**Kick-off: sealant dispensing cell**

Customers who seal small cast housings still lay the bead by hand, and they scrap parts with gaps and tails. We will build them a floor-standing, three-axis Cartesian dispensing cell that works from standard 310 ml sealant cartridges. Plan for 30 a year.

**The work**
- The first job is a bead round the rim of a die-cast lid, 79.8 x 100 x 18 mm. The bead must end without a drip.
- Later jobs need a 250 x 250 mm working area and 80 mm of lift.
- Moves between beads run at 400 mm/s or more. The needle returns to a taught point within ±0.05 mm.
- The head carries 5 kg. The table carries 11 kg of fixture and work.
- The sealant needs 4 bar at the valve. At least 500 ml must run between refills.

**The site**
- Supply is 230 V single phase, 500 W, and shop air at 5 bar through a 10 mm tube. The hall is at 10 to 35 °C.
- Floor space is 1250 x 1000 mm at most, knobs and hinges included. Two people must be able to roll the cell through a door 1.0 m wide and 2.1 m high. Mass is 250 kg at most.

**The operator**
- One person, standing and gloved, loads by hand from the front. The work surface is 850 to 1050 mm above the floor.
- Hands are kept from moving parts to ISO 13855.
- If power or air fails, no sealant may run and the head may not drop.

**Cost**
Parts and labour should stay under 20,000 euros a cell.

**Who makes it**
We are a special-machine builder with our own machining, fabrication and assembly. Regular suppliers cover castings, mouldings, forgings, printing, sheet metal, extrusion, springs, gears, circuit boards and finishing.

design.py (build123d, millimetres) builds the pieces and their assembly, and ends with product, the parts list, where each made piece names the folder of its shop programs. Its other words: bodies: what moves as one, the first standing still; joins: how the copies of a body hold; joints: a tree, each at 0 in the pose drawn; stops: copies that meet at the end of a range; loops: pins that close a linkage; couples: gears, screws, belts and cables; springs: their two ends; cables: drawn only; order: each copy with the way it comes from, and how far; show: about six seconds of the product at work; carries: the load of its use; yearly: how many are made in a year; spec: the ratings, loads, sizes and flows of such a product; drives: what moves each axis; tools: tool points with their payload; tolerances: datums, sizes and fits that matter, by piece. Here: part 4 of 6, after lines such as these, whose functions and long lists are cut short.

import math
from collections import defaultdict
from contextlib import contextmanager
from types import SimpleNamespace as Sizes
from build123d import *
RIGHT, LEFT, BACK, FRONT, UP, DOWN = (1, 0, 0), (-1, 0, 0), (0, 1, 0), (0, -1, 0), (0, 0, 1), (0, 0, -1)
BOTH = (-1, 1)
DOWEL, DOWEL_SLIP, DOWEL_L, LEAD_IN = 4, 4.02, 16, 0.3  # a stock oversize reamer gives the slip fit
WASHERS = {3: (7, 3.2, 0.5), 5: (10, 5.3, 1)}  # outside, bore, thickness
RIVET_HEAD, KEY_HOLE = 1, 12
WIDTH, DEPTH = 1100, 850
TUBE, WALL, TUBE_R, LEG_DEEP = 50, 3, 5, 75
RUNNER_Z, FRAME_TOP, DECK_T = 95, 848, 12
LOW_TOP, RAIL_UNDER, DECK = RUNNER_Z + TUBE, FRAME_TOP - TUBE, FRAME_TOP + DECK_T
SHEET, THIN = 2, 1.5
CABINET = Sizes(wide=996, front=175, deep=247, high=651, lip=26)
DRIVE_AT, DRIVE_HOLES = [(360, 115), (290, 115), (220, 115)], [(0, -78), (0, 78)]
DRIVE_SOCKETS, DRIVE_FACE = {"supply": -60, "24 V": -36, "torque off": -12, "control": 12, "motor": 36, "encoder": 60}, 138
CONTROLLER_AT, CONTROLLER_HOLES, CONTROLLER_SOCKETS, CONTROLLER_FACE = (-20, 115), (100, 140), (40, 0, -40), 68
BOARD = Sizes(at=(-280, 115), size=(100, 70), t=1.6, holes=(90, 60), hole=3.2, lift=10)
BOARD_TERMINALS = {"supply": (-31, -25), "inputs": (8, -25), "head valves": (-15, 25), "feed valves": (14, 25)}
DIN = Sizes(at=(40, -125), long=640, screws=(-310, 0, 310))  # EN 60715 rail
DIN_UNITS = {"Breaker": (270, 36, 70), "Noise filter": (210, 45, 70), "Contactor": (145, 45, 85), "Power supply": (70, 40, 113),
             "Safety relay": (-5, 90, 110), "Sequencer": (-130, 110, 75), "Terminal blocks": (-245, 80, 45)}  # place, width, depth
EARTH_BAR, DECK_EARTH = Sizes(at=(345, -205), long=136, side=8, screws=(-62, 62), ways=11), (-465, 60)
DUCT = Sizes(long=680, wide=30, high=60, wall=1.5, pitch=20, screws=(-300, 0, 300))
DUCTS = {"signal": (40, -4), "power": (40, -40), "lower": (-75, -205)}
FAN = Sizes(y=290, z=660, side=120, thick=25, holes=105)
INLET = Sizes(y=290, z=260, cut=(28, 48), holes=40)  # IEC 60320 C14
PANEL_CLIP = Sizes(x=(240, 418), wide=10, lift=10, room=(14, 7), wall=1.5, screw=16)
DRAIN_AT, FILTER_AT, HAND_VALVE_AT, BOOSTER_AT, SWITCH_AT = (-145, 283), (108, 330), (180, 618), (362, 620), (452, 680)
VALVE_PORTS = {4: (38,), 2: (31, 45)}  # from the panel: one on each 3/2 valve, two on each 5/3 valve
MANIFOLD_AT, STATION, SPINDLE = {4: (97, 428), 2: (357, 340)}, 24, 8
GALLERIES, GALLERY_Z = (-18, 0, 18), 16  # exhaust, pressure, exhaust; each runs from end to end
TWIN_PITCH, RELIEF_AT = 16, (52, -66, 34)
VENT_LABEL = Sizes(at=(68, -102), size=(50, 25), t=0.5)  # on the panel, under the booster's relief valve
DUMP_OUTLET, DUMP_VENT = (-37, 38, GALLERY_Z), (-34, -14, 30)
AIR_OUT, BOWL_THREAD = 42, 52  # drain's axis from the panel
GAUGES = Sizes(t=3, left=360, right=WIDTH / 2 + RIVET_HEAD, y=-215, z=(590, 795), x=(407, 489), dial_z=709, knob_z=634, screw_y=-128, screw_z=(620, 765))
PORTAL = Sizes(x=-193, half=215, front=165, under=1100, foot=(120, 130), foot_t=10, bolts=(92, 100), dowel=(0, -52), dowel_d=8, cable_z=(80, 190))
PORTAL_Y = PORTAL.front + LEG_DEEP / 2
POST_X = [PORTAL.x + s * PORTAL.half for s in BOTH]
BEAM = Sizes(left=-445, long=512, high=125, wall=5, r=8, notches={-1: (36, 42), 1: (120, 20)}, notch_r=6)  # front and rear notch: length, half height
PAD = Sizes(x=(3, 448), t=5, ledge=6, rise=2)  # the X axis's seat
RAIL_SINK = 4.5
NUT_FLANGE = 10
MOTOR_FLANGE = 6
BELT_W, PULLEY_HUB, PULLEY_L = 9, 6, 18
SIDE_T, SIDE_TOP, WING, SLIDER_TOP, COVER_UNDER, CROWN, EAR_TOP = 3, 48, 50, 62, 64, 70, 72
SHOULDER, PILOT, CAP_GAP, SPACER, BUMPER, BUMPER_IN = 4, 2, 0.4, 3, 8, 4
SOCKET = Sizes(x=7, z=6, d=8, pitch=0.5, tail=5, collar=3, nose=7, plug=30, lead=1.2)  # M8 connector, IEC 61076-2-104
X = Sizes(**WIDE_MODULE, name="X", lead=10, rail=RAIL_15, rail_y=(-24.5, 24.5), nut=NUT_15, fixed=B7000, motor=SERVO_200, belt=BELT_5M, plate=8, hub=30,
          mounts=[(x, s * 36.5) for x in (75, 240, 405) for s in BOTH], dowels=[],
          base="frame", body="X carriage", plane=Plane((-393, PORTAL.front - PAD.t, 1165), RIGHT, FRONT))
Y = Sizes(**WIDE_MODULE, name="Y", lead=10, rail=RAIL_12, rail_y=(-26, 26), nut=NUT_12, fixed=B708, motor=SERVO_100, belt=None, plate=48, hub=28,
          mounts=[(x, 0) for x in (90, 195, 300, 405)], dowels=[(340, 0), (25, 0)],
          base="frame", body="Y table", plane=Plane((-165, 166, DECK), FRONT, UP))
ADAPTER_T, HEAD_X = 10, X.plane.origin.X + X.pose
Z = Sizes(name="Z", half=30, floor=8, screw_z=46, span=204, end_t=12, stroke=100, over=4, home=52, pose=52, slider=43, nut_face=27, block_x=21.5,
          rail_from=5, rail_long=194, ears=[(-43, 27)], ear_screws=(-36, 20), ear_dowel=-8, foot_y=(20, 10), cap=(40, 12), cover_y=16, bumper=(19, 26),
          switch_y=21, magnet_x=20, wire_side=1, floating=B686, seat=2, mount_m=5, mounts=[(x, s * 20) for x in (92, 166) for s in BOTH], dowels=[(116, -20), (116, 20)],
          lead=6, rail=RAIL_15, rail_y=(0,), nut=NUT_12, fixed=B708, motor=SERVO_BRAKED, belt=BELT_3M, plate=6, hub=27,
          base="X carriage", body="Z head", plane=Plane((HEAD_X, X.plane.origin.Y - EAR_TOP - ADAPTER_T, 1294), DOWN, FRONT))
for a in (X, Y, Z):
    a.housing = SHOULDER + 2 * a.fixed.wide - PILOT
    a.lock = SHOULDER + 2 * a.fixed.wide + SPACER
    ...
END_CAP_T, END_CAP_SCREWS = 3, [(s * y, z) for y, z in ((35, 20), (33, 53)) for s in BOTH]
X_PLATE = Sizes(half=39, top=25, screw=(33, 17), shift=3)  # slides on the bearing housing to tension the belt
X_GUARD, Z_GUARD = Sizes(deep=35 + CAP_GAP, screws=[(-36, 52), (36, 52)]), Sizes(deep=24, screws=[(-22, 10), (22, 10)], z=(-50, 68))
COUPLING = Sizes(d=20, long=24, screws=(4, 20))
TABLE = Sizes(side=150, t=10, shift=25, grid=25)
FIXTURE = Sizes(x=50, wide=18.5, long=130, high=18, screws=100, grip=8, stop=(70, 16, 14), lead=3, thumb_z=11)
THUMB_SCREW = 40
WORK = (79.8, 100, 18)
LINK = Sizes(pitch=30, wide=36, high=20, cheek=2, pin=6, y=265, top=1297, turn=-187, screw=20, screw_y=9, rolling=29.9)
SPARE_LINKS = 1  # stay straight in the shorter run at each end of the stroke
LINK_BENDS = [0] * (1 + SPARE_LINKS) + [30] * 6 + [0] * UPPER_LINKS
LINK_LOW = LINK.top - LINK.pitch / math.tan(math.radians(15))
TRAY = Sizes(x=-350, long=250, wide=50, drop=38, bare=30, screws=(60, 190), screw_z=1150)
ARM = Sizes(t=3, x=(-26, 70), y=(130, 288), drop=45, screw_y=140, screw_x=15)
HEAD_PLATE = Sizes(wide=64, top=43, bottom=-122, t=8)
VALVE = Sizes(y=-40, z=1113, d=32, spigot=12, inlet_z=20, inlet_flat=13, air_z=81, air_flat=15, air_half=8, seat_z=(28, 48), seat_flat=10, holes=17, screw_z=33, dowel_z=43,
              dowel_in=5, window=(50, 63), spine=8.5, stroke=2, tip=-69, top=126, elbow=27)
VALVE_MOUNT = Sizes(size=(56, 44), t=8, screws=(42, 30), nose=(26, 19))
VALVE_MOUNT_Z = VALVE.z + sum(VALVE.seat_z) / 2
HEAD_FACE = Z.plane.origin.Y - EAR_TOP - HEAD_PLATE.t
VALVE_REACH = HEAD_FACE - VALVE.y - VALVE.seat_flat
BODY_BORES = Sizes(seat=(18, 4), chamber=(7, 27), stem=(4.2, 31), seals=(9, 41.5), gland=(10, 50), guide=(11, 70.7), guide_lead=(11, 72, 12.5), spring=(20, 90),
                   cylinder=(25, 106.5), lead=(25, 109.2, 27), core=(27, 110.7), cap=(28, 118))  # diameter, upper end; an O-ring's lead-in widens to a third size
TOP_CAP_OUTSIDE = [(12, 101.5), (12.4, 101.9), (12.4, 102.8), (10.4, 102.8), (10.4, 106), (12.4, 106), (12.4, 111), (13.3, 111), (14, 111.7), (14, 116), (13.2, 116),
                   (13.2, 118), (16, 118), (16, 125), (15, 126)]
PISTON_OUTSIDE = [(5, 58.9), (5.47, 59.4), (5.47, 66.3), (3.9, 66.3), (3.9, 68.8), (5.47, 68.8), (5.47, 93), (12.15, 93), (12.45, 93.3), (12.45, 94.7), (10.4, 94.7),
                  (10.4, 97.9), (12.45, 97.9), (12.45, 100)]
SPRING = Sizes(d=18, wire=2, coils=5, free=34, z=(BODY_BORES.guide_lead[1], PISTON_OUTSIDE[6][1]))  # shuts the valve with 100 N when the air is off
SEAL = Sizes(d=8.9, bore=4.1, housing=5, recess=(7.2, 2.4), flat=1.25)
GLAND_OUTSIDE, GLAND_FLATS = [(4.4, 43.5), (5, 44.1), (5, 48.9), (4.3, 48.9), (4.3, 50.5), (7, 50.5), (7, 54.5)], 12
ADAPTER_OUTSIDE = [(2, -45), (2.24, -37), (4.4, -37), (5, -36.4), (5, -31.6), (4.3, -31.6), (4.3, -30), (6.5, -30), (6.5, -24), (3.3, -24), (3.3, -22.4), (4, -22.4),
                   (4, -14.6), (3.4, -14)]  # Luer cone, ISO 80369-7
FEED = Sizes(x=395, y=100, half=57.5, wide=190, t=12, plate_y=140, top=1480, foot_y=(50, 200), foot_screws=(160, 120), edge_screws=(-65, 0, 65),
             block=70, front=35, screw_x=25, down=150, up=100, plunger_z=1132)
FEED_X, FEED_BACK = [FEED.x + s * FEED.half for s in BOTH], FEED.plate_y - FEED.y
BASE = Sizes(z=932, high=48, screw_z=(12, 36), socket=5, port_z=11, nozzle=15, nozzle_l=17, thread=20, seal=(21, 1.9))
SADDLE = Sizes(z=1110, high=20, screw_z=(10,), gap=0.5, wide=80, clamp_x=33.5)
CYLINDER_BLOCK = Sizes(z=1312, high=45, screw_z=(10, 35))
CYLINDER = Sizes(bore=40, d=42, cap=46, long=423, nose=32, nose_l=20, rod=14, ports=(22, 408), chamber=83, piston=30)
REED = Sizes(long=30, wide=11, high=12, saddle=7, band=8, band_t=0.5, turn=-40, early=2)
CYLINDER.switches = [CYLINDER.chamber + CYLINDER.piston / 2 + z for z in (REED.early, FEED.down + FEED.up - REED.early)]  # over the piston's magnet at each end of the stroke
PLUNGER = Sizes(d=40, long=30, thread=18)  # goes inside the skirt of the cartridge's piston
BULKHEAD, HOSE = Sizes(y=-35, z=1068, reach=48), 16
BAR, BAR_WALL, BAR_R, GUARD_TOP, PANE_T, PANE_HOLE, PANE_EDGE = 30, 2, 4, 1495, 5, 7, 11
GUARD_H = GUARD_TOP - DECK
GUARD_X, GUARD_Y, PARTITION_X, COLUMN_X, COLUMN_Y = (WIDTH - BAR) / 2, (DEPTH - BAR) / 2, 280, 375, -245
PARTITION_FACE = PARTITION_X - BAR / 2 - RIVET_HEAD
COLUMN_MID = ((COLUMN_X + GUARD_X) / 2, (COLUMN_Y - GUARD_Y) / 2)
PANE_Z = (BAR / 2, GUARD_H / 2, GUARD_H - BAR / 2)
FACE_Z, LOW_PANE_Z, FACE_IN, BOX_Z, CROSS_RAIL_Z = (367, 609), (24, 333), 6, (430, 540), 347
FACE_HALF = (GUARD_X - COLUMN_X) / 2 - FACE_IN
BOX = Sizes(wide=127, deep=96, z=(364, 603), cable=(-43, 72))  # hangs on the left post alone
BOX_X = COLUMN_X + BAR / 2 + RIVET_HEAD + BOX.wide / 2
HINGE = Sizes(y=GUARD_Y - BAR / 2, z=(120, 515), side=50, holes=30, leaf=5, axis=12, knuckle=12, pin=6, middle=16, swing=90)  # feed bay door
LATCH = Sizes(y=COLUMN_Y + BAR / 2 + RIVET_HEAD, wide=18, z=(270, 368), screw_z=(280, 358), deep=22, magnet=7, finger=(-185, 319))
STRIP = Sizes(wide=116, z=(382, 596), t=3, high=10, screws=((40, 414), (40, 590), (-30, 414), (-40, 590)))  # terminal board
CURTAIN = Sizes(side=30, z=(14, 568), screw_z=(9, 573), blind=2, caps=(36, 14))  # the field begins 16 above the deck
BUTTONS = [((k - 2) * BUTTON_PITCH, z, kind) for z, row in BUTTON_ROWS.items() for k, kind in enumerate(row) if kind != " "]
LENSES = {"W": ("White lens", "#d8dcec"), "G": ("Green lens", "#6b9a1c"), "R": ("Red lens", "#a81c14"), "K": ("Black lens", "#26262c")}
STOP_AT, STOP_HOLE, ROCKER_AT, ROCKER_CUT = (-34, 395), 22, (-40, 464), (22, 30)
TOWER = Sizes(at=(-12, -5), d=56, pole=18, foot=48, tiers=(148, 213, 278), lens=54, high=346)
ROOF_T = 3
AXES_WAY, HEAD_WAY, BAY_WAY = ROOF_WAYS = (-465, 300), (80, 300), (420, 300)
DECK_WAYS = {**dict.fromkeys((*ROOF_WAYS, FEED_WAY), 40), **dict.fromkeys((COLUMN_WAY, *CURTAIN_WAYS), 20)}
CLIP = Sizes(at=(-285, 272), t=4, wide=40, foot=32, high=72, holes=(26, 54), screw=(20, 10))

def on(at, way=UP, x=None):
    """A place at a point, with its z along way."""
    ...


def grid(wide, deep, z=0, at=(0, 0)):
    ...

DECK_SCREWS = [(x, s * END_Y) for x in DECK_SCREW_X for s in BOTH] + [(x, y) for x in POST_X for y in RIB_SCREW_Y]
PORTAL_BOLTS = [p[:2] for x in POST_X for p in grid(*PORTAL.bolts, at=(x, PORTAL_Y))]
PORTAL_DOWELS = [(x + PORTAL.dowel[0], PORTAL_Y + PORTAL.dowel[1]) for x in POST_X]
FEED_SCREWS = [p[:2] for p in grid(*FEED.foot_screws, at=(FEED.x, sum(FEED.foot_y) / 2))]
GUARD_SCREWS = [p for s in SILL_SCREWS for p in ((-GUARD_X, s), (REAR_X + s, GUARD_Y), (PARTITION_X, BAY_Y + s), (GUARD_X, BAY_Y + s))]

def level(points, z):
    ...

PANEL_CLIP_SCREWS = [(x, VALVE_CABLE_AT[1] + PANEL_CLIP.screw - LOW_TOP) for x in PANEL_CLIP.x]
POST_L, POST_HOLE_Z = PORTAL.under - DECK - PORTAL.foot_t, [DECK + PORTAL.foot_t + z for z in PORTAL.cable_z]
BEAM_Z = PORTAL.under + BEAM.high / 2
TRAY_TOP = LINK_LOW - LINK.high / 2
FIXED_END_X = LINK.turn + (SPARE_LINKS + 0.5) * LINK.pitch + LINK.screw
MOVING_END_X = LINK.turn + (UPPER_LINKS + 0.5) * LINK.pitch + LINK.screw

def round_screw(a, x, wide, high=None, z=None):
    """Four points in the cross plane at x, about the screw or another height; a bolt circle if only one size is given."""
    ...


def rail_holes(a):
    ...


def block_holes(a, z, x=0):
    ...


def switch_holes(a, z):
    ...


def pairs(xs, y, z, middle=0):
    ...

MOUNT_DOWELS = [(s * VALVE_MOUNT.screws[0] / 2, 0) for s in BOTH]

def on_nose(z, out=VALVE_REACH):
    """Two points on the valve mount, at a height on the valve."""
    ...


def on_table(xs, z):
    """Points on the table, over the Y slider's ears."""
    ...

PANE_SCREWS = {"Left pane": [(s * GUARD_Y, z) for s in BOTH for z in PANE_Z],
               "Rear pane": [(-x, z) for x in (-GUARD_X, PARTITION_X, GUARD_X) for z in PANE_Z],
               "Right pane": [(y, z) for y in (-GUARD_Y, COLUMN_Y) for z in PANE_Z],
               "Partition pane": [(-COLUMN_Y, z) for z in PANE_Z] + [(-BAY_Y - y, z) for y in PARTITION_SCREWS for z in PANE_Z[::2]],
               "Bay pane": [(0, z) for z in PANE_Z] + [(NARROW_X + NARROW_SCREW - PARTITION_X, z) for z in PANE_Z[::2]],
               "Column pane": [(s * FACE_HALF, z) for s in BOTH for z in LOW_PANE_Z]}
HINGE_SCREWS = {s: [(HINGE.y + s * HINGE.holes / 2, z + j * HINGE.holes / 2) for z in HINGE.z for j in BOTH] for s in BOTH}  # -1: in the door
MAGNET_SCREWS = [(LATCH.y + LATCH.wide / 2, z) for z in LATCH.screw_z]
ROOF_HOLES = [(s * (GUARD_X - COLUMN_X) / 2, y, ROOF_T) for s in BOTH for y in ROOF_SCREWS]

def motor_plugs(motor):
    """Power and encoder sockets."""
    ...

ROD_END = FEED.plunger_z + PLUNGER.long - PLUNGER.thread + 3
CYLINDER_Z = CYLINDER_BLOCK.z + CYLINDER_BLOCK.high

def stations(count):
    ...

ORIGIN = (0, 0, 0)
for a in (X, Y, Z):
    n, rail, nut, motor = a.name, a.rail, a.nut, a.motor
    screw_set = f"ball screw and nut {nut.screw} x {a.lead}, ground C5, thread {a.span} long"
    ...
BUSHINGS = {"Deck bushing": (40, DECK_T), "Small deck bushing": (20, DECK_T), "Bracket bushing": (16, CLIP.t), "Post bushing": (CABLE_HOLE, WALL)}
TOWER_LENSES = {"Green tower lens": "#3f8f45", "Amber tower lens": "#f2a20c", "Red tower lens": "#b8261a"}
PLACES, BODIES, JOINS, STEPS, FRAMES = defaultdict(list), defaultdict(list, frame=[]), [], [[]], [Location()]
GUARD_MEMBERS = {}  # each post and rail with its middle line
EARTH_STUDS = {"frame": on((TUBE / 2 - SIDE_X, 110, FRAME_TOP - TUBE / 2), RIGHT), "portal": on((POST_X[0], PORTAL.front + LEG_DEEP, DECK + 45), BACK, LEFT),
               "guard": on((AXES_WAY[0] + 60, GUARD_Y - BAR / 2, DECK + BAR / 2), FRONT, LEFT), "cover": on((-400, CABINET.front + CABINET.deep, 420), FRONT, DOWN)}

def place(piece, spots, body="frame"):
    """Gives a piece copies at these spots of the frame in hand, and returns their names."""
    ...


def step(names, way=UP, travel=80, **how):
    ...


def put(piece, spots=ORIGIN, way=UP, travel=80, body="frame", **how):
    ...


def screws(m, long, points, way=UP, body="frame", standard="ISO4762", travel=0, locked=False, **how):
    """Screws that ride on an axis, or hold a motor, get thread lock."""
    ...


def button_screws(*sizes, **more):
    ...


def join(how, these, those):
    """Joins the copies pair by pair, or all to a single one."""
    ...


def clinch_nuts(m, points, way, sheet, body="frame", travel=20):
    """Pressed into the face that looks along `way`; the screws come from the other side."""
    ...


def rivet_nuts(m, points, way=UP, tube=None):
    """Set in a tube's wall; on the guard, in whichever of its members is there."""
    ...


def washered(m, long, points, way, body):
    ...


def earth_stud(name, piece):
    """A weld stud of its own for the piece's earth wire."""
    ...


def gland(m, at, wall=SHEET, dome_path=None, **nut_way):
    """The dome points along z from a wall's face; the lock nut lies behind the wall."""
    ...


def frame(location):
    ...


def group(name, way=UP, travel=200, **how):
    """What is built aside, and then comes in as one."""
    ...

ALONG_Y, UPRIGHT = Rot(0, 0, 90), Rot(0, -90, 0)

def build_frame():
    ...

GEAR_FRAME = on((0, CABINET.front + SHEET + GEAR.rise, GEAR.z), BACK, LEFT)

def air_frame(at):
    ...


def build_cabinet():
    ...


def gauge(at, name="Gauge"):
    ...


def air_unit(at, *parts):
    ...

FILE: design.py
def build_air():
    """Shop air: filter, dump valve, head manifold, pressure switch, booster with relief valve, feed manifold, where a plug ends it. Pipe threads get sealant."""
    # The three exhaust galleries that meet at the drain breathe out through the feed manifold's left silencer
    ends = {4: (("Port plug", "Air fitting 10"), ("Air elbow 8", "Air fitting 8"), ("Port plug", "Air fitting 10")),
            2: (("Air fitting 10", "Silencer"), ("Port plug", "Air fitting 8"), ("Air fitting 8", "Silencer"))}  # lower and upper end of each gallery
    for name, (count, at) in zip(("Head", "Feed"), MANIFOLD_AT.items()):
        with frame(air_frame(at)):
            join("press", *air_unit(at, f"{name} valve manifold", f"{name} valve coils"))  # the coils are clipped on their tubes
            for k, y in enumerate(stations(count)):
                fitting = put("Air fitting 6" if count == 2 else "Air fitting 8" if k else "Port plug", [on((32, y, z), RIGHT) for z in VALVE_PORTS[count]], RIGHT, 20)
                if (count, k) == (4, 1):
                    join("press", put("Tube plug", on((37, y, VALVE_PORTS[count][0]), RIGHT), RIGHT, 20), fitting)
            for x, pieces in zip(GALLERIES, ends[count]):
                for s, piece in zip(BOTH, pieces):
                    put(piece, on((x, s * (count * STATION / 2 + 2), GALLERY_Z), (0, s, 0), LEFT), (0, s, 0), 20)
    with frame(air_frame(DRAIN_AT)):
        join("press", *air_unit(DRAIN_AT, "Drain bracket", "Drain tee", "Drain cover", "Drain bowl"))  # the tee comes screwed to its bracket
        put("Twin air fitting", on((0, 38, AIR_OUT), BACK, UP), BACK, 20)
        put("Main air fitting", on((30, 0, AIR_OUT), RIGHT), RIGHT, 20)
    with frame(air_frame(FILTER_AT)):
        air_unit(FILTER_AT, "Filter regulator", "Dump valve")
        gauge((0, -8, 54))
        put("Main air fitting", on((21, 6, 30), RIGHT), RIGHT, 20)  # shop air comes in here
        put("Silencer", on(DUMP_VENT, FRONT), FRONT, 20)
    with frame(air_frame(HAND_VALVE_AT)):
        join("press", *air_unit(HAND_VALVE_AT, "Hand valve", "Hand valve knob"))
    with frame(air_frame(BOOSTER_AT)):
        join("press", *air_unit(BOOSTER_AT, "Booster", "Booster knob"))
        gauge((40, -66, 46))
        put("Relief valve", on(RELIEF_AT, RIGHT), RIGHT, 20)
        join("glue", put("Vent label", (*VENT_LABEL.at, 0), travel=20), ["Air panel-1"])
        put("Air fitting 8", on((-14, -76, 34), FRONT), FRONT, 20)
    with frame(air_frame(SWITCH_AT)):
        air_unit(SWITCH_AT, "Pressure switch")
        gauge((0, -6, 36))
    with frame(air_frame((0, LOW_TOP))):
        put("Cable clip", [(x, y - PANEL_CLIP.screw, 0) for x, y in PANEL_CLIP_SCREWS])
        button_screws(4, 8, level(PANEL_CLIP_SCREWS, 3))
    rivet_nuts(5, [(WIDTH / 2, GAUGES.screw_y, z) for z in GAUGES.screw_z], RIGHT, ["Gauge leg-1"])
    with group("gauge plate", RIGHT, 300), frame(on((0, GAUGES.y, 0), FRONT)):
        put("Gauge plate", (GAUGES.right, GAUGES.z[0], 0))
        for x in GAUGES.x:
            gauge((x, GAUGES.dial_z, 0), "Panel gauge")
            put("Gauge nut", on((x, GAUGES.dial_z, -GAUGES.t), DOWN), DOWN)
            put("Feed regulator", (x, GAUGES.knob_z, 0), DOWN)
            put("Regulator nut", (x, GAUGES.knob_z, 0))
    button_screws(5, 16, [(GAUGES.right + GAUGES.t, GAUGES.screw_y, z) for z in GAUGES.screw_z], RIGHT)

def build_deck():
    deck = put("Deck", (0, 0, FRAME_TOP))
    screws(6, 14, level(DECK_SCREWS, FRAME_TOP - WALL), DOWN, travel=100)
    put("Earth lug", on((*DECK_EARTH, FRAME_TOP), DOWN, BACK), DOWN)
    screws(4, 8, [(*DECK_EARTH, FRAME_TOP - 1)], DOWN, travel=80)
    for name in ("Deck bushing", "Small deck bushing"):
        join("snap", put(name, level([at for at, d in DECK_WAYS.items() if d == BUSHINGS[name][0]], DECK)), deck)
    join("press", put("Portal dowel", level(PORTAL_DOWELS, DECK - 10)), deck)
    with group("portal"):
        soles = put("Portal foot", [(x, PORTAL_Y, DECK) for x in POST_X])
        posts = join("weld", put("Portal post", [Pos(x, PORTAL_Y, DECK + PORTAL.foot_t) * UPRIGHT for x in POST_X]), soles)
        beam = join("weld", put("Beam", (BEAM.left, PORTAL_Y, BEAM_Z)), posts)
        join("weld", put("Beam cap", on((BEAM.left + BEAM.long, PORTAL_Y, BEAM_Z), RIGHT), RIGHT), beam)
        join("weld", put("Axis pad", X.plane.location, FRONT), beam)  # stitch welds
        earth_stud("portal", posts[:1])
        join("snap", put("Post bushing", [on((x, PORTAL.front + LEG_DEEP, z), BACK) for x in POST_X for z in POST_HOLE_Z], BACK), posts)
    screws(8, 20, level(PORTAL_BOLTS, DECK + PORTAL.foot_t))
    with frame(Pos(*CLIP.at, DECK)):
        bracket = put("Cable bracket")
        button_screws(4, 12, [(CLIP.screw[0], s * CLIP.screw[1], CLIP.t) for s in BOTH])
        join("snap", put("Bracket bushing", [on((CLIP.t / 2, 0, z), RIGHT) for z in CLIP.holes], RIGHT, 20), bracket)


def dowels(points, way, into, body="frame"):
    """Driven in from `way` until their outer ends are at these points."""
    join("press", put("Dowel", [on(p, tuple(-Vector(way))) for p in points], way, DOWEL_L + 2, body), into)


def motor_frame(a):
    """The motor's flange, in its axis."""
    if a.belt:
        return on((a.face if a is X else -a.housing, 0, a.screw_z - a.belt.centres), LEFT, DOWN)
    return on((-a.housing - a.plate, 0, a.screw_z), RIGHT, FRONT)


def build_axis(a):
    n, fixed, moving, turning = a.name, a.base, a.body, f"{a.name} screw"
    shaft = lambda x, way=RIGHT: on((x, 0, a.screw_z), way, UP)
    bearing = lambda b, at, way: step(place(f"Bearing {b.name} inner ring", at, turning) + place(f"Bearing {b.name} outer ring", at, fixed), way)
    body = put(f"{n} body", body=fixed)
    wall = (0, a.wire_side, 0)
    for piece in ("Switch socket", "Switch plug"):
        put(piece, on((SOCKET.x, a.wire_side * a.half, a.floor + SOCKET.z), wall), wall, body=fixed)
    put(f"{n} rail", [(a.rail_from, y, a.rail_z) for y in a.rail_y], body=fixed)
    screws(3, a.rail.screw, [(a.rail_from + x, y, a.rail_z + a.rail.high - RAIL_SINK) for y in a.rail_y for x in rail_holes(a)], body=fixed)
    put("Proximity switch", [(x, a.switch_y, a.floor) for x in a.switches], body=fixed)
    screws(3, 10, switch_holes(a, a.floor + 5), body=fixed)
    for s in BOTH:
        put(f"{n} rail block", [(a.pose + s * a.block_x, y, a.rail_z) for y in a.rail_y], RIGHT, a.span - a.pose + 80, moving)
    with group(f"{n} slider"):
        slide = put(f"{n} slider", (a.pose, 0, 0), body=moving)
        join("glue", put("Magnet", (a.pose + a.magnet_x, a.switch_y, a.under), DOWN, body=moving), slide)
    screws(3, 6, block_holes(a, a.under + 3, a.pose), body=moving)
    dowels(pairs(a.ends[:1], a.foot_y[1], DOWEL_L), UP, body, fixed)
    with group(f"{n} bearing housing"):
        housing = put(f"{n} bearing housing", body=fixed)
        join("press", put("Z bumper" if a is Z else "Short bumper", on((-BUMPER_IN, *a.bumper), RIGHT), RIGHT, body=fixed), housing)
    screw = step(place(f"{n} ball screw", shaft(0), turning) + place(f"{n} ball nut", shaft(a.pose + a.nut_face), moving), RIGHT, a.span + 100)[:1]
    screws(a.nut.m, 16, round_screw(a, a.pose + a.nut_face + NUT_FLANGE, a.nut.circle), RIGHT, moving)
    for k in (0, 1):
        bearing(a.fixed, shaft(-SHOULDER - k * a.fixed.wide, LEFT), LEFT)
    put("Large spacer" if a is X else "Small spacer", shaft(-a.lock), LEFT, body=turning)
    put(f"Lock nut M{a.fixed.d} with thread lock", shaft(-a.lock, LEFT), LEFT, body=turning)
    inner, outer = bearing(a.floating, shaft(a.span + a.seat), RIGHT)
    join("press", [inner], screw)  # k5
    join("snap", put(f"Circlip {a.floating.d}", shaft(a.span + a.seat + a.floating.wide), RIGHT, body=turning), screw)
    with group(f"{n} end block", RIGHT, 80):
        end = put("Z end block" if a is Z else "End block", (a.span, 0, 0), body=fixed)
        join("press", put("Z bumper" if a is Z else "Long bumper", on((a.span + BUMPER_IN, *a.bumper), LEFT), LEFT, body=fixed), end)
    dowels(pairs(a.ends[1:], a.foot_y[1], 0), DOWN, body, fixed)
    screws(4, 12, pairs(a.ends, a.foot_y[0], 4.5), DOWN, fixed)
    put({"X": "X bearing cap", "Y": "Coupling housing", "Z": "Z motor plate"}[n], (-a.housing, 0, 0), LEFT, body=fixed)
    grip = min(a.plate, 8)
    screws(4, 2 * grip, round_screw(a, -a.housing - grip, *a.cap), LEFT, fixed, locked=True)
    set_screw = lambda x, z, d, way, body: screws(3, 5, [(x, 0, z + way[2] * (d / 2 + 4.5))], way, body, "ISO4026")
    flange = motor_frame(a).position
    if a.belt:
        rotor = f"{n} rotor"
        motor = lambda: step(place(f"{n} motor stator", motor_frame(a), fixed) + place(f"{n} motor rotor", motor_frame(a), rotor), RIGHT, 40)
        corners = round_screw(a, flange.X + MOTOR_FLANGE, a.motor.circle, z=flange.Z)
        if a is X:
            with group("X motor", LEFT, 120):
                put("X motor plate", (flange.X, 0, 0))
                motor()
                screws(a.motor.m, 12, corners, RIGHT, locked=True)
            washered(5, 18, pairs([flange.X - a.plate], *X_PLATE.screw), LEFT, fixed)
        else:
            motor()
            washered(a.motor.m - 1, 12, corners, RIGHT, fixed)
        put(f"{n} screw pulley", shaft(-a.hub, LEFT), LEFT, body=turning)
        set_screw(-a.hub - PULLEY_HUB / 2, a.screw_z, a.fixed.end, UP, turning)
        put(f"{n} motor pulley", on((-a.hub, 0, flange.Z), LEFT, DOWN), LEFT, body=rotor)
        set_screw(-a.hub - PULLEY_HUB / 2, flange.Z, a.motor.shaft, DOWN, rotor)
        put(f"{n} belt", on((-a.hub - PULLEY_HUB - 1.5, 0, (a.screw_z + flange.Z) / 2), LEFT, UP), body=fixed, in_place="wound")  # hooked over one pulley and slid onto the other
    else:
        put("Coupling", shaft(-a.hub, LEFT), LEFT, body=turning)
        step(place(f"{n} motor stator", motor_frame(a), fixed) + place(f"{n} motor rotor", shaft(flange.X), turning), LEFT)
        screws(4, 12, round_screw(a, flange.X - MOTOR_FLANGE, a.motor.circle), LEFT, fixed, locked=True)
        for x, d in zip(COUPLING.screws, (a.fixed.end, a.motor.shaft)):
            set_screw(-a.hub - x, a.screw_z, d, UP, turning)
    put(f"{n} cover", body=fixed)
    button_screws(3, 8, pairs(a.ends, a.cover_y, COVER_UNDER + 2), body=fixed)
    if a is not Z:
        with frame(on((a.span + a.end_t, 0, 0), RIGHT)):
            put("Axis end cap")
            button_screws(4, 8, level(END_CAP_SCREWS, END_CAP_T))


def build_y():
    with frame(Y.plane.location):
        dowels(level(Y.dowels, 6), UP, ["Deck-1"])
        with group("Y axis", path=[[0, 0, 40], [0, -300, 0], [0, 0, 300]]):
            build_axis(Y)
        screws(6, 20, level(Y.mounts, -DECK_T), DOWN, travel=100)
        dowels(pairs([Y.pose + Y.ear_dowel], Y.ear_y, EAR_TOP + 8), UP, ["Y slider-1"], Y.body)
    with frame(Pos(TABLE_X, TABLE_Y, DECK + EAR_TOP)):
        put("Table", body=Y.body)
        screws(5, 12, on_table(Y.ear_screws, TABLE.t - 6), body=Y.body)
    with frame(Pos(TABLE_X, TABLE_Y, TABLE_TOP)):
        put("Fixture rail", [Pos(s * FIXTURE.x, 0) * ALONG_Y for s in BOTH], body=Y.body)
        put("Fixture stop", (0, -2 * TABLE.grid, 0), body=Y.body)
        screws(5, 16, grid(2 * FIXTURE.x, FIXTURE.screws, FIXTURE.grip) + [(s * TABLE.grid, -2 * TABLE.grid, FIXTURE.grip) for s in BOTH], body=Y.body)
        put("Clamp thumb screw", on((FIXTURE.x - FIXTURE.wide / 2 + THUMB_SCREW, 0, FIXTURE.thumb_z), RIGHT), RIGHT, body=Y.body)
    put("Workpiece", (WORK_X, WORK_Y, TABLE_TOP), body="workpiece")


def build_x():
    with frame(X.plane.location):
        with group("X axis", LEFT, 560):
            build_axis(X)
        screws(6, 20, level(X.mounts, -PAD.t - BEAM.wall), DOWN, travel=100)
        with frame(on((X.face, 0, 0), LEFT, FRONT)):
            put("X belt guard")
            screws(4, 12, level(X_GUARD.screws, 5))


def build_z():
    with frame(X.plane.location * Pos(X.pose, 0, EAR_TOP)):
        dowels(pairs([X.ear_dowel], X.ear_y, 8), UP, ["X slider-1"], X.body)
    with group("Z axis", FRONT), frame(Z.plane.location):
        build_axis(Z)
        with frame(on((-Z.housing - Z.plate, 0, 0), LEFT, FRONT)):
            put("Z belt guard", body=Z.base)
            screws(4, 10, level(Z_GUARD.screws, 5), body=Z.base)
        dowels(level(Z.dowels, -9), DOWN, ["Z body-1"], Z.base)
        put("Z adapter", Z.plane.location.inverse() * X.plane.location * Pos(X.pose, 0, EAR_TOP), DOWN, body=Z.base)
        screws(5, 12, level(Z.mounts, 5.5 - ADAPTER_T), DOWN, Z.base)
    with frame(X.plane.location * Pos(X.pose, 0, EAR_TOP)):
        screws(5, 18, pairs(X.ear_screws, X.ear_y, ADAPTER_T), body=X.body)


def hose_end(at, body="frame"):
    nut, ferrule = step(place("Hose nut", Pos(*at) * ALONG_Y, body) + place("Hose ferrule", Pos(*at) * Pos(0, 0, 40), body))
    join("crimp", [ferrule], [nut])


def build_valve():
    head, pin = Z.body, "valve pin"
    put("Valve body", body=head)
    for k in (0, 1):
        z = BODY_BORES.stem[1] + k * (SEAL.housing + SEAL.flat)
        put("Seal housing", (0, 0, z), body=head)
        put("O ring P4", (0, 0, z + SEAL.housing - SEAL.recess[1] / 2), body=head)
        put("Stem seal", (0, 0, z + SEAL.housing), body=head)
    put("Gland nut", body=head, path=[[0, 0, 7.5], [0, -40, 0]])
    put("Valve seat", way=DOWN, body=head)
    with group("valve pin", DOWN, 90):
        stem = join("glue", put("Valve stem", body=pin), put("Valve poppet", way=DOWN, body=pin))  # strong thread lock
    put("Stop nut", (0, 0, GLAND_OUTSIDE[-1][1] + VALVE.stroke), body=pin)
    put("Valve spring", (0, 0, SPRING.z[0]), body=head)
    with group("valve piston", UP, 70):
        join("glue", put("Valve piston", body=pin), stem)  # weak thread lock; it is jammed on the stop nut by its slot
        put("O ring P8", (0, 0, (PISTON_OUTSIDE[3][1] + PISTON_OUTSIDE[4][1]) / 2), DOWN, body=pin)
        put("O ring P21", (0, 0, (PISTON_OUTSIDE[10][1] + PISTON_OUTSIDE[11][1]) / 2), body=pin)
    with group("valve end cap", UP, 40):
        put("Valve end cap", body=head)
        put("O ring P21", (0, 0, (TOP_CAP_OUTSIDE[3][1] + TOP_CAP_OUTSIDE[4][1]) / 2), DOWN, body=head)
    put("Outlet cap", way=DOWN, body=head)
    with group("valve tip", DOWN, 40):
        adapter = put("Tip adapter", body=head)
        put("Tip seal", (0, 0, ADAPTER_OUTSIDE[8][1]), body=head)
    hub, needle = step(place("Needle hub", ORIGIN, head) + place("Needle", ORIGIN, head), DOWN)
    join("press", [needle], join("press", [hub], adapter))
    put("Tip nut", way=DOWN, body=head)
    put("Valve air fitting", (0, 0, VALVE.top), body=head)
    put("Valve air elbow", on((-VALVE.air_flat, 0, VALVE.air_z), LEFT, DOWN), LEFT, body=head)
    put("Valve elbow", (VALVE.inlet_flat, 0, VALVE.inlet_z), RIGHT, body=head)
    hose_end((VALVE.elbow, 0, VALVE.inlet_z + 22), head)


def build_head():
    with frame(Z.plane.location * Pos(Z.pose, 0, EAR_TOP)):
        dowels(pairs([Z.ear_dowel], Z.ear_y, HEAD_PLATE.t), UP, ["Z slider-1"], Z.body)
        plate = put("Head plate", body=Z.body)
        screws(5, 16, pairs(Z.ear_screws, Z.ear_y, HEAD_PLATE.t), body=Z.body)
    with frame(on((HEAD_X, HEAD_FACE, VALVE_MOUNT_Z), FRONT)):
        dowels(level(MOUNT_DOWELS, VALVE_MOUNT.t), UP, plate, Z.body)
        mount = put("Valve mount", body=Z.body)
        screws(4, 16, grid(*VALVE_MOUNT.screws, VALVE_MOUNT.t), body=Z.body)
        dowels(on_nose(VALVE.dowel_z, VALVE_REACH + VALVE.dowel_in), UP, mount, Z.body)
        with group("valve"), frame(FRAMES[-1].inverse() * Pos(HEAD_X, VALVE.y, VALVE.z)):
            build_valve()
        screws(4, 30, on_nose(VALVE.screw_z, VALVE_REACH + 2 * VALVE.seat_flat), body=Z.body)


def link_frames():
    """From the fixed end, round the bend, to the moving end."""
    frames = [Pos(LINK.turn + (1 + SPARE_LINKS) * LINK.pitch, LINK.y, LINK_LOW) * Rot(0, 180, 0)]
    for bend in LINK_BENDS[1:]:
        frames.append(frames[-1] * Pos(LINK.pitch, 0, 0) * Rot(0, bend, 0))
    return frames


LINKS = link_frames()
LINK_BODIES = ["frame", *[f"carrier link {k}" for k in range(1, len(LINKS) - 1)], X.body]


def build_carrier():
    rear = PORTAL.front + LEG_DEEP
    with group("carrier tray", BACK):
        clinch_nuts(4, pairs([FIXED_END_X], LINK.screw_y, TRAY_TOP - SHEET, LINK.y), DOWN, put("Carrier tray", Pos(TRAY.x, rear, TRAY_TOP) * ALONG_Y))
    button_screws(4, 8, [(TRAY.x + x, rear + SHEET, TRAY.screw_z) for x in TRAY.screws], BACK)
    under = LINK.top + LINK.high / 2
    with group("carrier bracket", BACK):
        clinch_nuts(4, pairs([MOVING_END_X], LINK.screw_y, under + ARM.t, LINK.y), UP, put("Carrier bracket", (HEAD_X, ARM.y[0], under), body=X.body), X.body)
    button_screws(4, 8, [(HEAD_X + s * ARM.screw_x, ARM.screw_y, under) for s in BOTH], DOWN, X.body)
    put("Carrier fixed end", LINKS[0])
    button_screws(4, 6, pairs([FIXED_END_X], LINK.screw_y, TRAY_TOP + 2, LINK.y))
    for at, body in zip(LINKS[1:], LINK_BODIES[1:]):
        put("Carrier moving end" if body == X.body else "Carrier link", at, body=body, in_place="opened")  # the cheeks spring over the pins
    button_screws(4, 8, pairs([MOVING_END_X], LINK.screw_y, under - 2, LINK.y), DOWN, X.body)


def build_feeds():
    rear = FEED.plate_y + FEED.t
    with group("feed stand"):
        put("Feed foot", (FEED.x, rear - FEED.t / 2, DECK))
        put("Feed back plate", on((FEED.x, FEED.plate_y, DECK + FEED.t), FRONT))
        screws(6, 16, [(FEED.x + x, rear - FEED.t / 2, DECK + 7) for x in FEED.edge_screws], DOWN)
        for name, part in (("Cartridge base", BASE), ("Holder saddle", SADDLE), ("Cylinder block", CYLINDER_BLOCK)):
            put(name, [(x, FEED.y, part.z) for x in FEED_X], FRONT)
            screws(6, 25, [(x + s * FEED.screw_x, rear, part.z + z) for x in FEED_X for s in BOTH for z in part.screw_z], BACK)
    screws(6, 20, level(FEED_SCREWS, DECK + FEED.t))
    for x, body in zip(FEED_X, FEEDS):
        with frame(Pos(x, FEED.y, 0)):
            floor = BASE.z + BASE.high - BASE.socket
            put("O ring P16", (0, 0, floor - BASE.seal[1] / 2), travel=30)
            with group(f"{body} cartridge", path=[[0, 0, 24], [0, -120, 0]]):
                holder = put("Cartridge holder", (0, 0, floor))
                put("Cartridge", (0, 0, floor), travel=220)
            join("clamp", put("Holder clamp", (0, 0, SADDLE.z), FRONT), holder)
            put("Clamp thumb screw", [on((s * SADDLE.clamp_x, 3 - FEED.front, SADDLE.z + SADDLE.high / 2), FRONT) for s in BOTH], FRONT)
            put("Check valve", on((0, -FEED.front, BASE.z + BASE.port_z), FRONT), FRONT)
            put("Plunger", (0, 0, FEED.plunger_z), body=body, path=[[0, 0, 70], [0, -120, 0]])
            put("Rod nut", (0, 0, FEED.plunger_z + PLUNGER.long), body=body, path=[[0, 0, 50], [0, -120, 0]])
            cylinder = step(place("Feed cylinder", (0, 0, CYLINDER_Z)) + place("Feed rod", (0, 0, ROD_END), body), travel=360)[:1]
            put("Speed controller", [on((CYLINDER.d / 2, 0, CYLINDER_Z + z), RIGHT, way) for z, way in zip(CYLINDER.ports, (UP, DOWN))], RIGHT, 12)
            spots = [Pos(0, 0, CYLINDER_Z + z) * Rot(0, 0, REED.turn) for z in CYLINDER.switches]
            switches = put("Reed switch", spots, FRONT)
            join("clamp", join("clamp", put("Switch band", spots, in_place="wound"), cylinder), switches)  # wrapped round and screwed shut


def build_guard():
    left, mid, col, right, front, bay, rear = -GUARD_X, PARTITION_X, COLUMN_X, GUARD_X, -GUARD_Y, COLUMN_Y, GUARD_Y
    posts = {(left, front): ("Front post", 0), (left, rear): ("Corner post", 90), (mid, rear): ("Side post", 90), (right, rear): ("Hinge post", 0),
             (mid, bay): ("Corner post", 180), (col, bay): ("Plain post", 0), (right, bay): ("Latch post", 0), (col, front): ("Column left post", 0),
             (right, front): ("Column right post", 0)}
    spans = [("Left sill", "Left top rail", (left, front), (left, rear)), ("Rear sill", "Rear top rail", (left, rear), (mid, rear)),
             ("Bay rear rail", "Bay rear rail", (mid, rear), (right, rear)), ("Partition sill", "Partition top rail", (mid, bay), (mid, rear)),
             ("Right sill", "Right top rail", (right, bay), (right, rear)), ("Bay front rail", "Bay front rail", (col, bay), (mid, bay)),
             *[("Column sill", "Column top rail", (x, front), (x, bay)) for x in (col, right)],
             *[("Column cross rail", "Column cross rail", (col, y), (right, y)) for y in (bay, front)]]

    def member(piece, at, a, b, way=UP):
        name, = put(piece, Pos(0, 0, DECK) * at, way)
        GUARD_MEMBERS[name] = Pos(0, 0, DECK) * at * Edge.make_line(a, b)
        return [name]

    def rail(piece, ends, z, way):
        (x0, y0), (x1, y1) = ends
        at, half = Pos((x0 + x1) / 2, (y0 + y1) / 2, z) * Rot(0, 0, math.degrees(math.atan2(y1 - y0, x1 - x0))), (math.dist(*ends) - BAR) / 2
        return join("weld", member(piece, at, (-half, 0), (half, 0), way), stood[ends[0]] + stood[ends[1]])

    with group("guard frame", UP, 1000):
        stood = {}
        for sill, top, *ends in spans:
            for end in ends:
                if end not in stood:
                    stood[end] = member(posts[end][0], Pos(*end) * Rot(0, 0, posts[end][1]), ORIGIN, (0, 0, GUARD_H))
                    join("weld", put("Post cap", (*end, GUARD_TOP - SHEET)), stood[end])
            rail(sill, ends, PANE_Z[0], DOWN)
            rail(top, ends, PANE_Z[2], UP)
        rail("Column cross rail", ((col, front), (right, front)), CROSS_RAIL_Z, FRONT)
        earth_stud("guard", ["Rear sill-1"])
    with frame(Pos(0, 0, DECK)):
        screws(6, 12, level(GUARD_SCREWS, BAR_WALL), path=[[0, 0, 50], [-BAR, -BAR, 0], [0, 0, 700]])
        for name, at in (("Partition pane", on((mid - BAR / 2, 0, 0), LEFT, FRONT)), ("Bay pane", on((mid, bay - BAR / 2, 0), FRONT))):
            fit_pane(name, at)
        with frame(Pos(PARTITION_FACE, BULKHEAD.y, BULKHEAD.z - DECK)):
            put("Bulkhead elbow", Pos(-PANE_T, 0) * Rot(0, 0, 180), LEFT, 30)
            put("Fluid tee", way=RIGHT, travel=30)
            hose_end((-PANE_T - BULKHEAD.reach, 0, 22))
        for x, s in ((left + BAR / 2, 1), (col - BAR / 2, -1)):
            with frame(Pos(x, front) * Rot(0, 0, 90 - 90 * s)):
                rivet_nuts(4, [(0, 0, z) for z in CURTAIN.screw_z], RIGHT)
                put("Light curtain", (RIVET_HEAD, 0, 0), RIGHT)
                screws(4, 12, [(RIVET_HEAD + 3, 0, z) for z in CURTAIN.screw_z], RIGHT)
        build_column()
        build_door()
        for name, at in (("Left pane", on((-WIDTH / 2, 0, 0), LEFT, FRONT)), ("Rear pane", on((0, DEPTH / 2, 0), BACK, LEFT)),
                         ("Right pane", on((WIDTH / 2, 0, 0), RIGHT)), ("Column pane", on((COLUMN_MID[0], -DEPTH / 2, 0), FRONT))):
            fit_pane(name, at)


def fit_pane(name, at):
    with frame(at):
        rivet_nuts(5, level(PANE_SCREWS[name], 0))
        put(name, (0, 0, RIVET_HEAD))
        button_screws(5, 16, level(PANE_SCREWS[name], RIVET_HEAD + PANE_T))


def build_door():
    """Opens the feed bay for a change of cartridge."""
    with frame(on((WIDTH / 2 + RIVET_HEAD, 0, 0), RIGHT)):
        on_post = lambda y: [(y, z, -BAR / 2 - RIVET_HEAD) for z in LATCH.screw_z]
        rivet_nuts(4, on_post(LATCH.y - RIVET_HEAD), RIGHT)
        put("Door switch")
        screws(4, 14, on_post(LATCH.y + 5), RIGHT, travel=40)
        rivet_nuts(5, level(HINGE_SCREWS[1], -RIVET_HEAD))
        with group("door"):
            put("Bay door", body="door")
            put("Door magnet", way=DOWN, body="door")
            button_screws(4, 10, level(MAGNET_SCREWS, PANE_T), body="door")
            for z in HINGE.z:
                step(place("Hinge base", (HINGE.y, z, 0)) + place("Hinge leaf", (HINGE.y, z, 0), "door"))
            button_screws(5, 16, level(HINGE_SCREWS[-1], PANE_T + HINGE.leaf), body="door")
            put("Washer M5", [on(p, DOWN) for p in level(HINGE_SCREWS[-1], 0)], DOWN, body="door")
            put("Hinge nut", [on(p, DOWN) for p in level(HINGE_SCREWS[-1], -WASHERS[5][2])], DOWN, body="door")
        button_screws(5, 20, level(HINGE_SCREWS[1], PANE_T + HINGE.leaf))


def build_column():
    with frame(on((BOX_X, -DEPTH / 2, 0), FRONT)):
        rivet_nuts(4, [(-BOX.wide / 2 - RIVET_HEAD, z, -BAR / 2) for z in BOX_Z], RIGHT)
        with group("control box"):
            box = put("Control box", (0, 0, -1))
            join("weld", put("Control box floor", on((0, BOX.z[0], -1), BACK), FRONT), box)
            clinch_nuts(3, level(STRIP.screws, -1 - BOX.deep), DOWN, box)
            put("Terminal board", (0, 0, THIN - 1 - BOX.deep), travel=120)
            screws(3, 6, level(STRIP.screws, THIN - 1 - BOX.deep + STRIP.t))
        button_screws(4, 12, [(THIN - BOX.wide / 2, z, -BAR / 2) for z in BOX_Z], RIGHT)
        with frame(on((0, BOX.z[0], -1), BACK)):
            gland(25, on((*BOX.cable, 0), DOWN, BACK), THIN, path=[[0, 0, 9], [0, -120, 0]])
    with frame(on((COLUMN_MID[0], -DEPTH / 2 - RIVET_HEAD, 0), FRONT)):
        corners = [(s * FACE_HALF, z) for s in BOTH for z in FACE_Z]
        rivet_nuts(5, level(corners, -RIVET_HEAD))
        with group("control face"):
            face = put("Control face")
            for x, z, kind in BUTTONS:
                if kind in LENSES:
                    button, lens = step(place("Push button", (x, z, SHEET)) + place(LENSES[kind][0], (x, z, SHEET)))
                    join("press", [lens], [button])
                else:
                    put("Selector switch", (x, z, SHEET))
            put("Button nut", [on((x, z, 0), DOWN) for x, z, _ in BUTTONS], DOWN)
            button, head = step(place("Emergency stop body", (*STOP_AT, SHEET)) + place("Emergency stop head", (*STOP_AT, SHEET)))
            join("press", [head], [button])
            put("Stop button nut", on((*STOP_AT, 0), DOWN), DOWN)
            join("snap", put("Rocker switch", (*ROCKER_AT, SHEET)), face)
        button_screws(5, 12, level(corners, SHEET))
    with frame(Pos(*COLUMN_MID, GUARD_H + RIVET_HEAD)):
        rivet_nuts(4, level(ROOF_HOLES, -RIVET_HEAD))
        with group("signal tower"):
            put("Column roof")
            step(place("Tower body", (*TOWER.at, ROOF_T)) + [name for lens, z in zip(TOWER_LENSES, TOWER.tiers) for name in place(lens, (*TOWER.at, ROOF_T + z))])
            put("Tower nut", on((*TOWER.at, 0), DOWN), DOWN)
        button_screws(4, 12, ROOF_HOLES)


FEEDS = ("feed A", "feed B")
TABLE_X, TABLE_Y, TABLE_TOP = Y.plane.origin.X, Y.plane.origin.Y - Y.pose + TABLE.shift, DECK + EAR_TOP + TABLE.t
WORK_X = TABLE_X - FIXTURE.x + (FIXTURE.wide + WORK[0]) / 2  # against the left rail
WORK_Y = TABLE_Y - 2 * TABLE.grid + (FIXTURE.stop[1] + WORK[1]) / 2
for build in (build_frame, build_deck, build_cabinet, build_air, build_y, build_x, build_z, build_head, build_carrier, build_feeds, build_guard):
    build()

# ---------------------------------------------------------------- cables and hoses

CABLES = []
BEND = 3.5  # diameters
POWER_D, ENCODER_D, SIGNAL_D, PAIR_D, CORE_D = 7, 5, 4, 4, 3
GAP_Z = (RAIL_UNDER + FRAME_TOP) / 2  # runs under the deck
LANES = defaultdict(list)  # the stretches that are taken, for each place in a duct's section
ORANGE, GREY, RED, BROWN, BLUE, EARTH = "#d9861c rubber", "#55585c rubber", "#a02018 rubber", "#6b4226 rubber", "#2858a8 rubber", "green-yellow rubber"


def station(at, way, body="frame"):
    return [body, [round(v, 2) for v in Vector(at)], [round(v, 4) for v in Vector(way).normalized()]]


def bow(start, *points, end=None, body="frame"):
    """A free curve through points; it leaves along start."""
    chords = [(Vector(b) - Vector(a)).normalized() for a, b in zip(points, points[1:])]
    return [station(at, way, body) for at, way in zip(points, [start or chords[0], *(m + n for m, n in zip(chords, chords[1:])), end or chords[-1]])]


def laid(d, *corners, body="frame"):
    """Straight runs with round corners."""
    chords = [(Vector(b) - Vector(a)).normalized() for a, b in zip(corners, corners[1:])]
    run = [station(corners[0], chords[0], body)]
    for corner, m, n in zip(map(Vector, corners[1:]), chords, chords[1:]):
        reach = BEND * d * math.tan(math.radians(m.get_angle(n)) / 2)
        run += [station(corner - m * reach, m, body), station(corner + n * reach, n, body)] if reach > 0.1 else []
    return run + [station(corners[-1], chords[-1], body)]


def cable(d, *runs, finish="black rubber"):
    through = [stop for run in runs for stop in run]
    CABLES.append({"d": d, "finish": finish, "through": [b for a, b in zip([None] + through, through) if not a or math.dist(a[1], b[1]) > 0.5]})


def wire(d, *corners, finish="black rubber", body="frame"):
    cable(d, laid(d, *corners, body=body), finish=finish)


def gear(x, y, z):
    return (GEAR_FRAME * Pos(x, y, z)).position


def terminal(name, k, side=1):
    x, wide, deep = DIN_UNITS[name]
    return gear(x + 10 * (k - (wide // 10 - 1) / 2), DIN.at[1] + 34 * side, deep - 17)


def earth(k):
    return gear(EARTH_BAR.at[0] + 10 * (k - EARTH_BAR.ways // 2), EARTH_BAR.at[1], EARTH_BAR.side - 3)


def socket(a, kind):
    x, y = DRIVE_AT["XYZ".index(a.name)]
    return gear(x, y + DRIVE_SOCKETS[kind], DRIVE_FACE)


def controller(row, k):
    return gear(CONTROLLER_AT[0] + CONTROLLER_SOCKETS[row], CONTROLLER_AT[1] + 30 * (k - 1), CONTROLLER_FACE)


def board(name):
    return gear(*tuple(Vector(BOARD.at) + Vector(BOARD_TERMINALS[name]))[:2], BOARD.lift + BOARD.t + 7)


def slot(way, k):
    """One of the places side by side in a cable way."""
    r, count = (11, 8) if DECK_WAYS[way] > 20 else (4, 3)
    return tuple(Vector(way) + Vector(r, 0).rotate(Axis.Z, 360 * k / count))[:2]


def lane(duct, *xs):
    """The first place in a duct's section that is free between two x."""
    k = 0
    while any(min(xs) < max(taken) and min(taken) < max(xs) for taken in LANES[duct, k]):
        k += 1
    LANES[duct, k].append(xs)
    return gear(0, DUCTS[duct][1] + 9 * (k % 3 - 1), 8 + 7.5 * (k // 3))

def into(d, a, at):
    """Corners from a terminal, over what lies between, to a lane."""
    y = max(a.Y + abs(a.Z - at.Z) / 8, at.Y + BEND * d, gear(0, 0, DUCT.high).Y) + BEND * d + 1
    return [a, (a.X, y, a.Z), (a.X, y, at.Z), (a.X, at.Y, at.Z)]


def patch(d, a, b, duct="signal", **more):
    """From terminal to terminal, along a duct."""
    at = lane(duct, a.X, b.X)
    wire(d, *into(d, a, at), *into(d, b, at)[::-1], **more)


def rise(d, a, to, duct="signal"):
    """Corners from a terminal, along a duct, to plumb under or over a way out of the cabinet."""
    at = lane(duct, a.X, to[0])
    return [*into(d, a, at), (to[0], at.Y, at.Z), (*to, at.Z)]


def under_deck(d, a, way, k, to):
    return rise(d, a, slot(way, k)) + [(*slot(way, k), GAP_Z), (*to, GAP_Z)]


def wire_cabinet():
    inlet = lambda k: [Vector(CABINET.wide / 2 - x, INLET.y + 7 * k, INLET.z) for x in (40, 26)]
    bar, at = earth(0), lane("lower", earth(0).X, WIDTH / 2)
    wire(CORE_D, bar, (bar.X, at.Y + 12, bar.Z), (bar.X + 60, at.Y, at.Z), (400, at.Y, at.Z), (400, inlet(-1)[0].Y, at.Z), *inlet(-1), finish=EARTH)
    for k, (mains, low) in enumerate(((BROWN, RED), (BLUE, "black rubber"))):
        wire(CORE_D, *rise(CORE_D, terminal("Breaker", 2 * k, -1), (400, inlet(k)[0].Y), "lower"), *inlet(k), finish=mains)
        patch(CORE_D, terminal("Breaker", 2 * k), terminal("Noise filter", k), "power", finish=mains)
        patch(CORE_D, terminal("Noise filter", k, -1), terminal("Contactor", k, -1), "lower", finish=mains)
        patch(CORE_D, terminal("Noise filter", k + 2, -1), terminal("Power supply", k, -1), "lower", finish=mains)
        patch(CORE_D, terminal("Power supply", k), terminal("Terminal blocks", k + 6), finish=low)
    for k, a in enumerate((X, Y, Z)):
        patch(6, terminal("Contactor", k + 1), socket(a, "supply"), "power", finish=GREY)
        patch(5, controller(0, k), socket(a, "control"))
        patch(PAIR_D, terminal("Terminal blocks", k + 2), socket(a, "24 V"), finish=RED)
        patch(PAIR_D, terminal("Safety relay", k + 6), socket(a, "torque off"), finish=ORANGE)
    for k, load in enumerate((terminal("Safety relay", 0, -1), terminal("Sequencer", 0, -1))):
        patch(PAIR_D, terminal("Terminal blocks", k + 5, -1), load, "lower", finish=RED)
    patch(PAIR_D, terminal("Safety relay", 4), board("supply"), finish=RED)
    patch(PAIR_D, terminal("Safety relay", 3, -1), terminal("Sequencer", 5, -1), "lower", finish=ORANGE)
    patch(PAIR_D, terminal("Terminal blocks", 5), controller(2, 0), finish=RED)
    patch(PAIR_D, terminal("Safety relay", 5), terminal("Contactor", 0), finish=ORANGE)  # coil and mirror contact
    patch(5, terminal("Sequencer", 8), controller(2, 1), finish=GREY)
    patch(5, terminal("Sequencer", 7), board("inputs"), finish=GREY)
    for k, finish in enumerate((RED, "black rubber")):
        at = (CABINET.wide / 2 - SHEET - FAN.thick / 2, FAN.y + 36 + 4 * k)
        wire(2, *rise(2, terminal("Terminal blocks", k), at), (*at, FAN.z - FAN.side / 2), finish=finish)


def wire_earth():
    """Each touchable metal part and each mains unit has its own wire to the earth bar."""
    units = [terminal("Power supply", 3), terminal("Noise filter", 3)] + [socket(a, "supply") - (0, 0, 6) for a in (Z, X, Y)]
    for k, unit in zip((1, 2, 3, 4, 10), units):
        patch(CORE_D, earth(k), unit, "power", finish=EARTH)
    lug = lambda at: [(at * Pos(x, 0, 3)).position for x in (45, 14)]
    bar, tail = earth(9), lug(EARTH_STUDS["cover"])
    wire(CORE_D, bar, (bar.X, 260, bar.Z), (bar.X, 260, LOW_TOP + 40), (bar.X, tail[0].Y - 12, LOW_TOP + 40), *tail, finish=EARTH)  # slack, to set the cover aside
    tails = [lug(EARTH_STUDS["frame"]), lug(on((*DECK_EARTH, FRAME_TOP + 0.5), DOWN, BACK)), lug(EARTH_STUDS["portal"]), lug(EARTH_STUDS["guard"])]
    for k, (tail, (x, y, _), z) in enumerate(zip(tails, grid(CORE_D, CORE_D, at=AXES_WAY), (GAP_Z, GAP_Z + 6, DECK + 45, DECK + BAR / 2))):
        bar = earth(5 + k)
        wire(CORE_D, bar, (bar.X, y, bar.Z), (x, y, bar.Z + 100), (x, y, z), *tail, finish=EARTH)


def switch_corners(a):
    """Wires an axis's two switches to its socket, and returns the last corners of the cable to the plug."""
    point = lambda *local: a.plane.from_local_coords(local)
    (near, far), low, high = a.switches, a.floor + 2.5, a.floor + SOCKET.z
    wire(SIGNAL_D, point(near + 12, a.switch_y, low), point(far - 12, a.switch_y, low), body=a.base)
    for beside, over, _ in grid(SOCKET.lead, SOCKET.lead):
        x, y = SOCKET.x + beside, a.switch_y + beside * a.wire_side
        wire(SOCKET.lead, point(x, a.wire_side * (a.half - SOCKET.tail), high + over), point(x, y - a.wire_side, high + over), point(near - 12, y, low + over), body=a.base)
    return [point(SOCKET.x, a.wire_side * (a.half + SOCKET.plug + out), high) for out in (15, 0)]


def plugs(a):
    return [(a.plane.location * motor_frame(a) * Pos(*p)).position for p in motor_plugs(a.motor)]


MOTOR_CABLES = (("motor", POWER_D, "power"), ("encoder", ENCODER_D, "signal"))


def wire_x_and_y():
    low, high = POST_HOLE_Z
    for k, (kind, d, duct) in enumerate(MOTOR_CABLES):
        at, x, plug = slot(AXES_WAY, k), POST_X[0] + 4 - 8 * k, plugs(X)[k]
        up_the_post = [(*at, low), (x, at[1], low), (x, PORTAL_Y, low), (x, PORTAL_Y, high), (x, plug.Y + 40, high)]
        wire(d, *rise(d, socket(X, kind), at, duct), *up_the_post, plug + (0, 40, 0), plug)
        at, z = slot(AXES_WAY, 5 + k), DECK + CLIP.holes[1 - k]
        sweep = [(-440, 280, 896), (-357, 276, 898)] if k else [(-436, 280, 908), (-356, 272, 936)]
        cable(d, laid(d, *rise(d, socket(Y, kind), at, duct), (*at, DECK)), bow(UP, (*at, DECK), *sweep, (CLIP.at[0] - 8, CLIP.at[1], z), end=RIGHT),
              bow(RIGHT, (CLIP.at[0] + 5, CLIP.at[1], z), plugs(Y)[k], end=RIGHT))
    at, end, x, z = slot(AXES_WAY, 7), switch_corners(X), POST_X[0] + TUBE / 2 + 3, low - 20
    wire(SIGNAL_D, *rise(SIGNAL_D, controller(1, 2), at), (*at, z), (x, at[1], z), (x, PORTAL.front + 8, z), (x, PORTAL.front + 8, end[0].Z - 60), *end)
    at, end, x, z = slot(AXES_WAY, 2), switch_corners(Y), CLIP.at[0] - 40, DECK + SIGNAL_D / 2
    wire(SIGNAL_D, *rise(SIGNAL_D, controller(1, 1), at), (*at, DECK + 22), (x - 50, at[1], z), (x, at[1], z), (x, end[0].Y, z), *end)


def carried(d, k, offset):
    """From the deck through the cable carrier to the X carriage."""
    x, y = slot(HEAD_WAY, k)
    links = [station((at * Pos(LINK.pitch / 2, offset)).position, Plane(at).x_dir, body) for at, body in zip(LINKS, LINK_BODIES)]
    return laid(d, (x, y, DECK), (x, y, DECK + 60), (x - 60, LINK.y + offset, DECK + 150), (x - 60, LINK.y + offset, LINK_LOW), (FIXED_END_X + 20, LINK.y + offset, LINK_LOW)) + links


def wire_z():
    for k, ((kind, d, duct), offset) in enumerate(zip(MOTOR_CABLES, (-10, -3.5))):
        plug, x, y = plugs(Z)[k] + (7, -5, 0), HEAD_X + 76, LINK.y + offset
        end, under = (MOVING_END_X, y, LINK.top), (LINK.top + plug.Z) / 2  # the encoder's cable passes under the others
        cable(d, laid(d, *rise(d, socket(Z, kind), slot(HEAD_WAY, 4 + k), duct), (*slot(HEAD_WAY, 4 + k), DECK)), carried(d, 4 + k, offset),
              laid(d, end, (x, y, LINK.top), (x, y, under), (x, plug.Y, under), (x, plug.Y, plug.Z), plug, body=X.body) if k else
              bow(RIGHT, end, (68, 222, 1322), (92, 172, 1372), (124, 122, 1405), (108, 88, 1368), (66, 110, 1304), plug, end=LEFT, body=X.body))
    plug, y = switch_corners(Z)[1], LINK.y + 1.5
    cable(SIGNAL_D, laid(SIGNAL_D, *rise(SIGNAL_D, controller(1, 0), slot(HEAD_WAY, 3)), (*slot(HEAD_WAY, 3), DECK)), carried(SIGNAL_D, 3, 1.5),
          bow(RIGHT, (MOVING_END_X, y, LINK.top), (62, 225, 1306), (32, 140, 1338), (55, 75, 1378), (103, 45, 1407), (98, 32, 1372), (72, 48, 1318), plug, end=LEFT, body=X.body))


def on_panel(at, x, y, z):
    return (air_frame(at) * Pos(x, y, z)).position
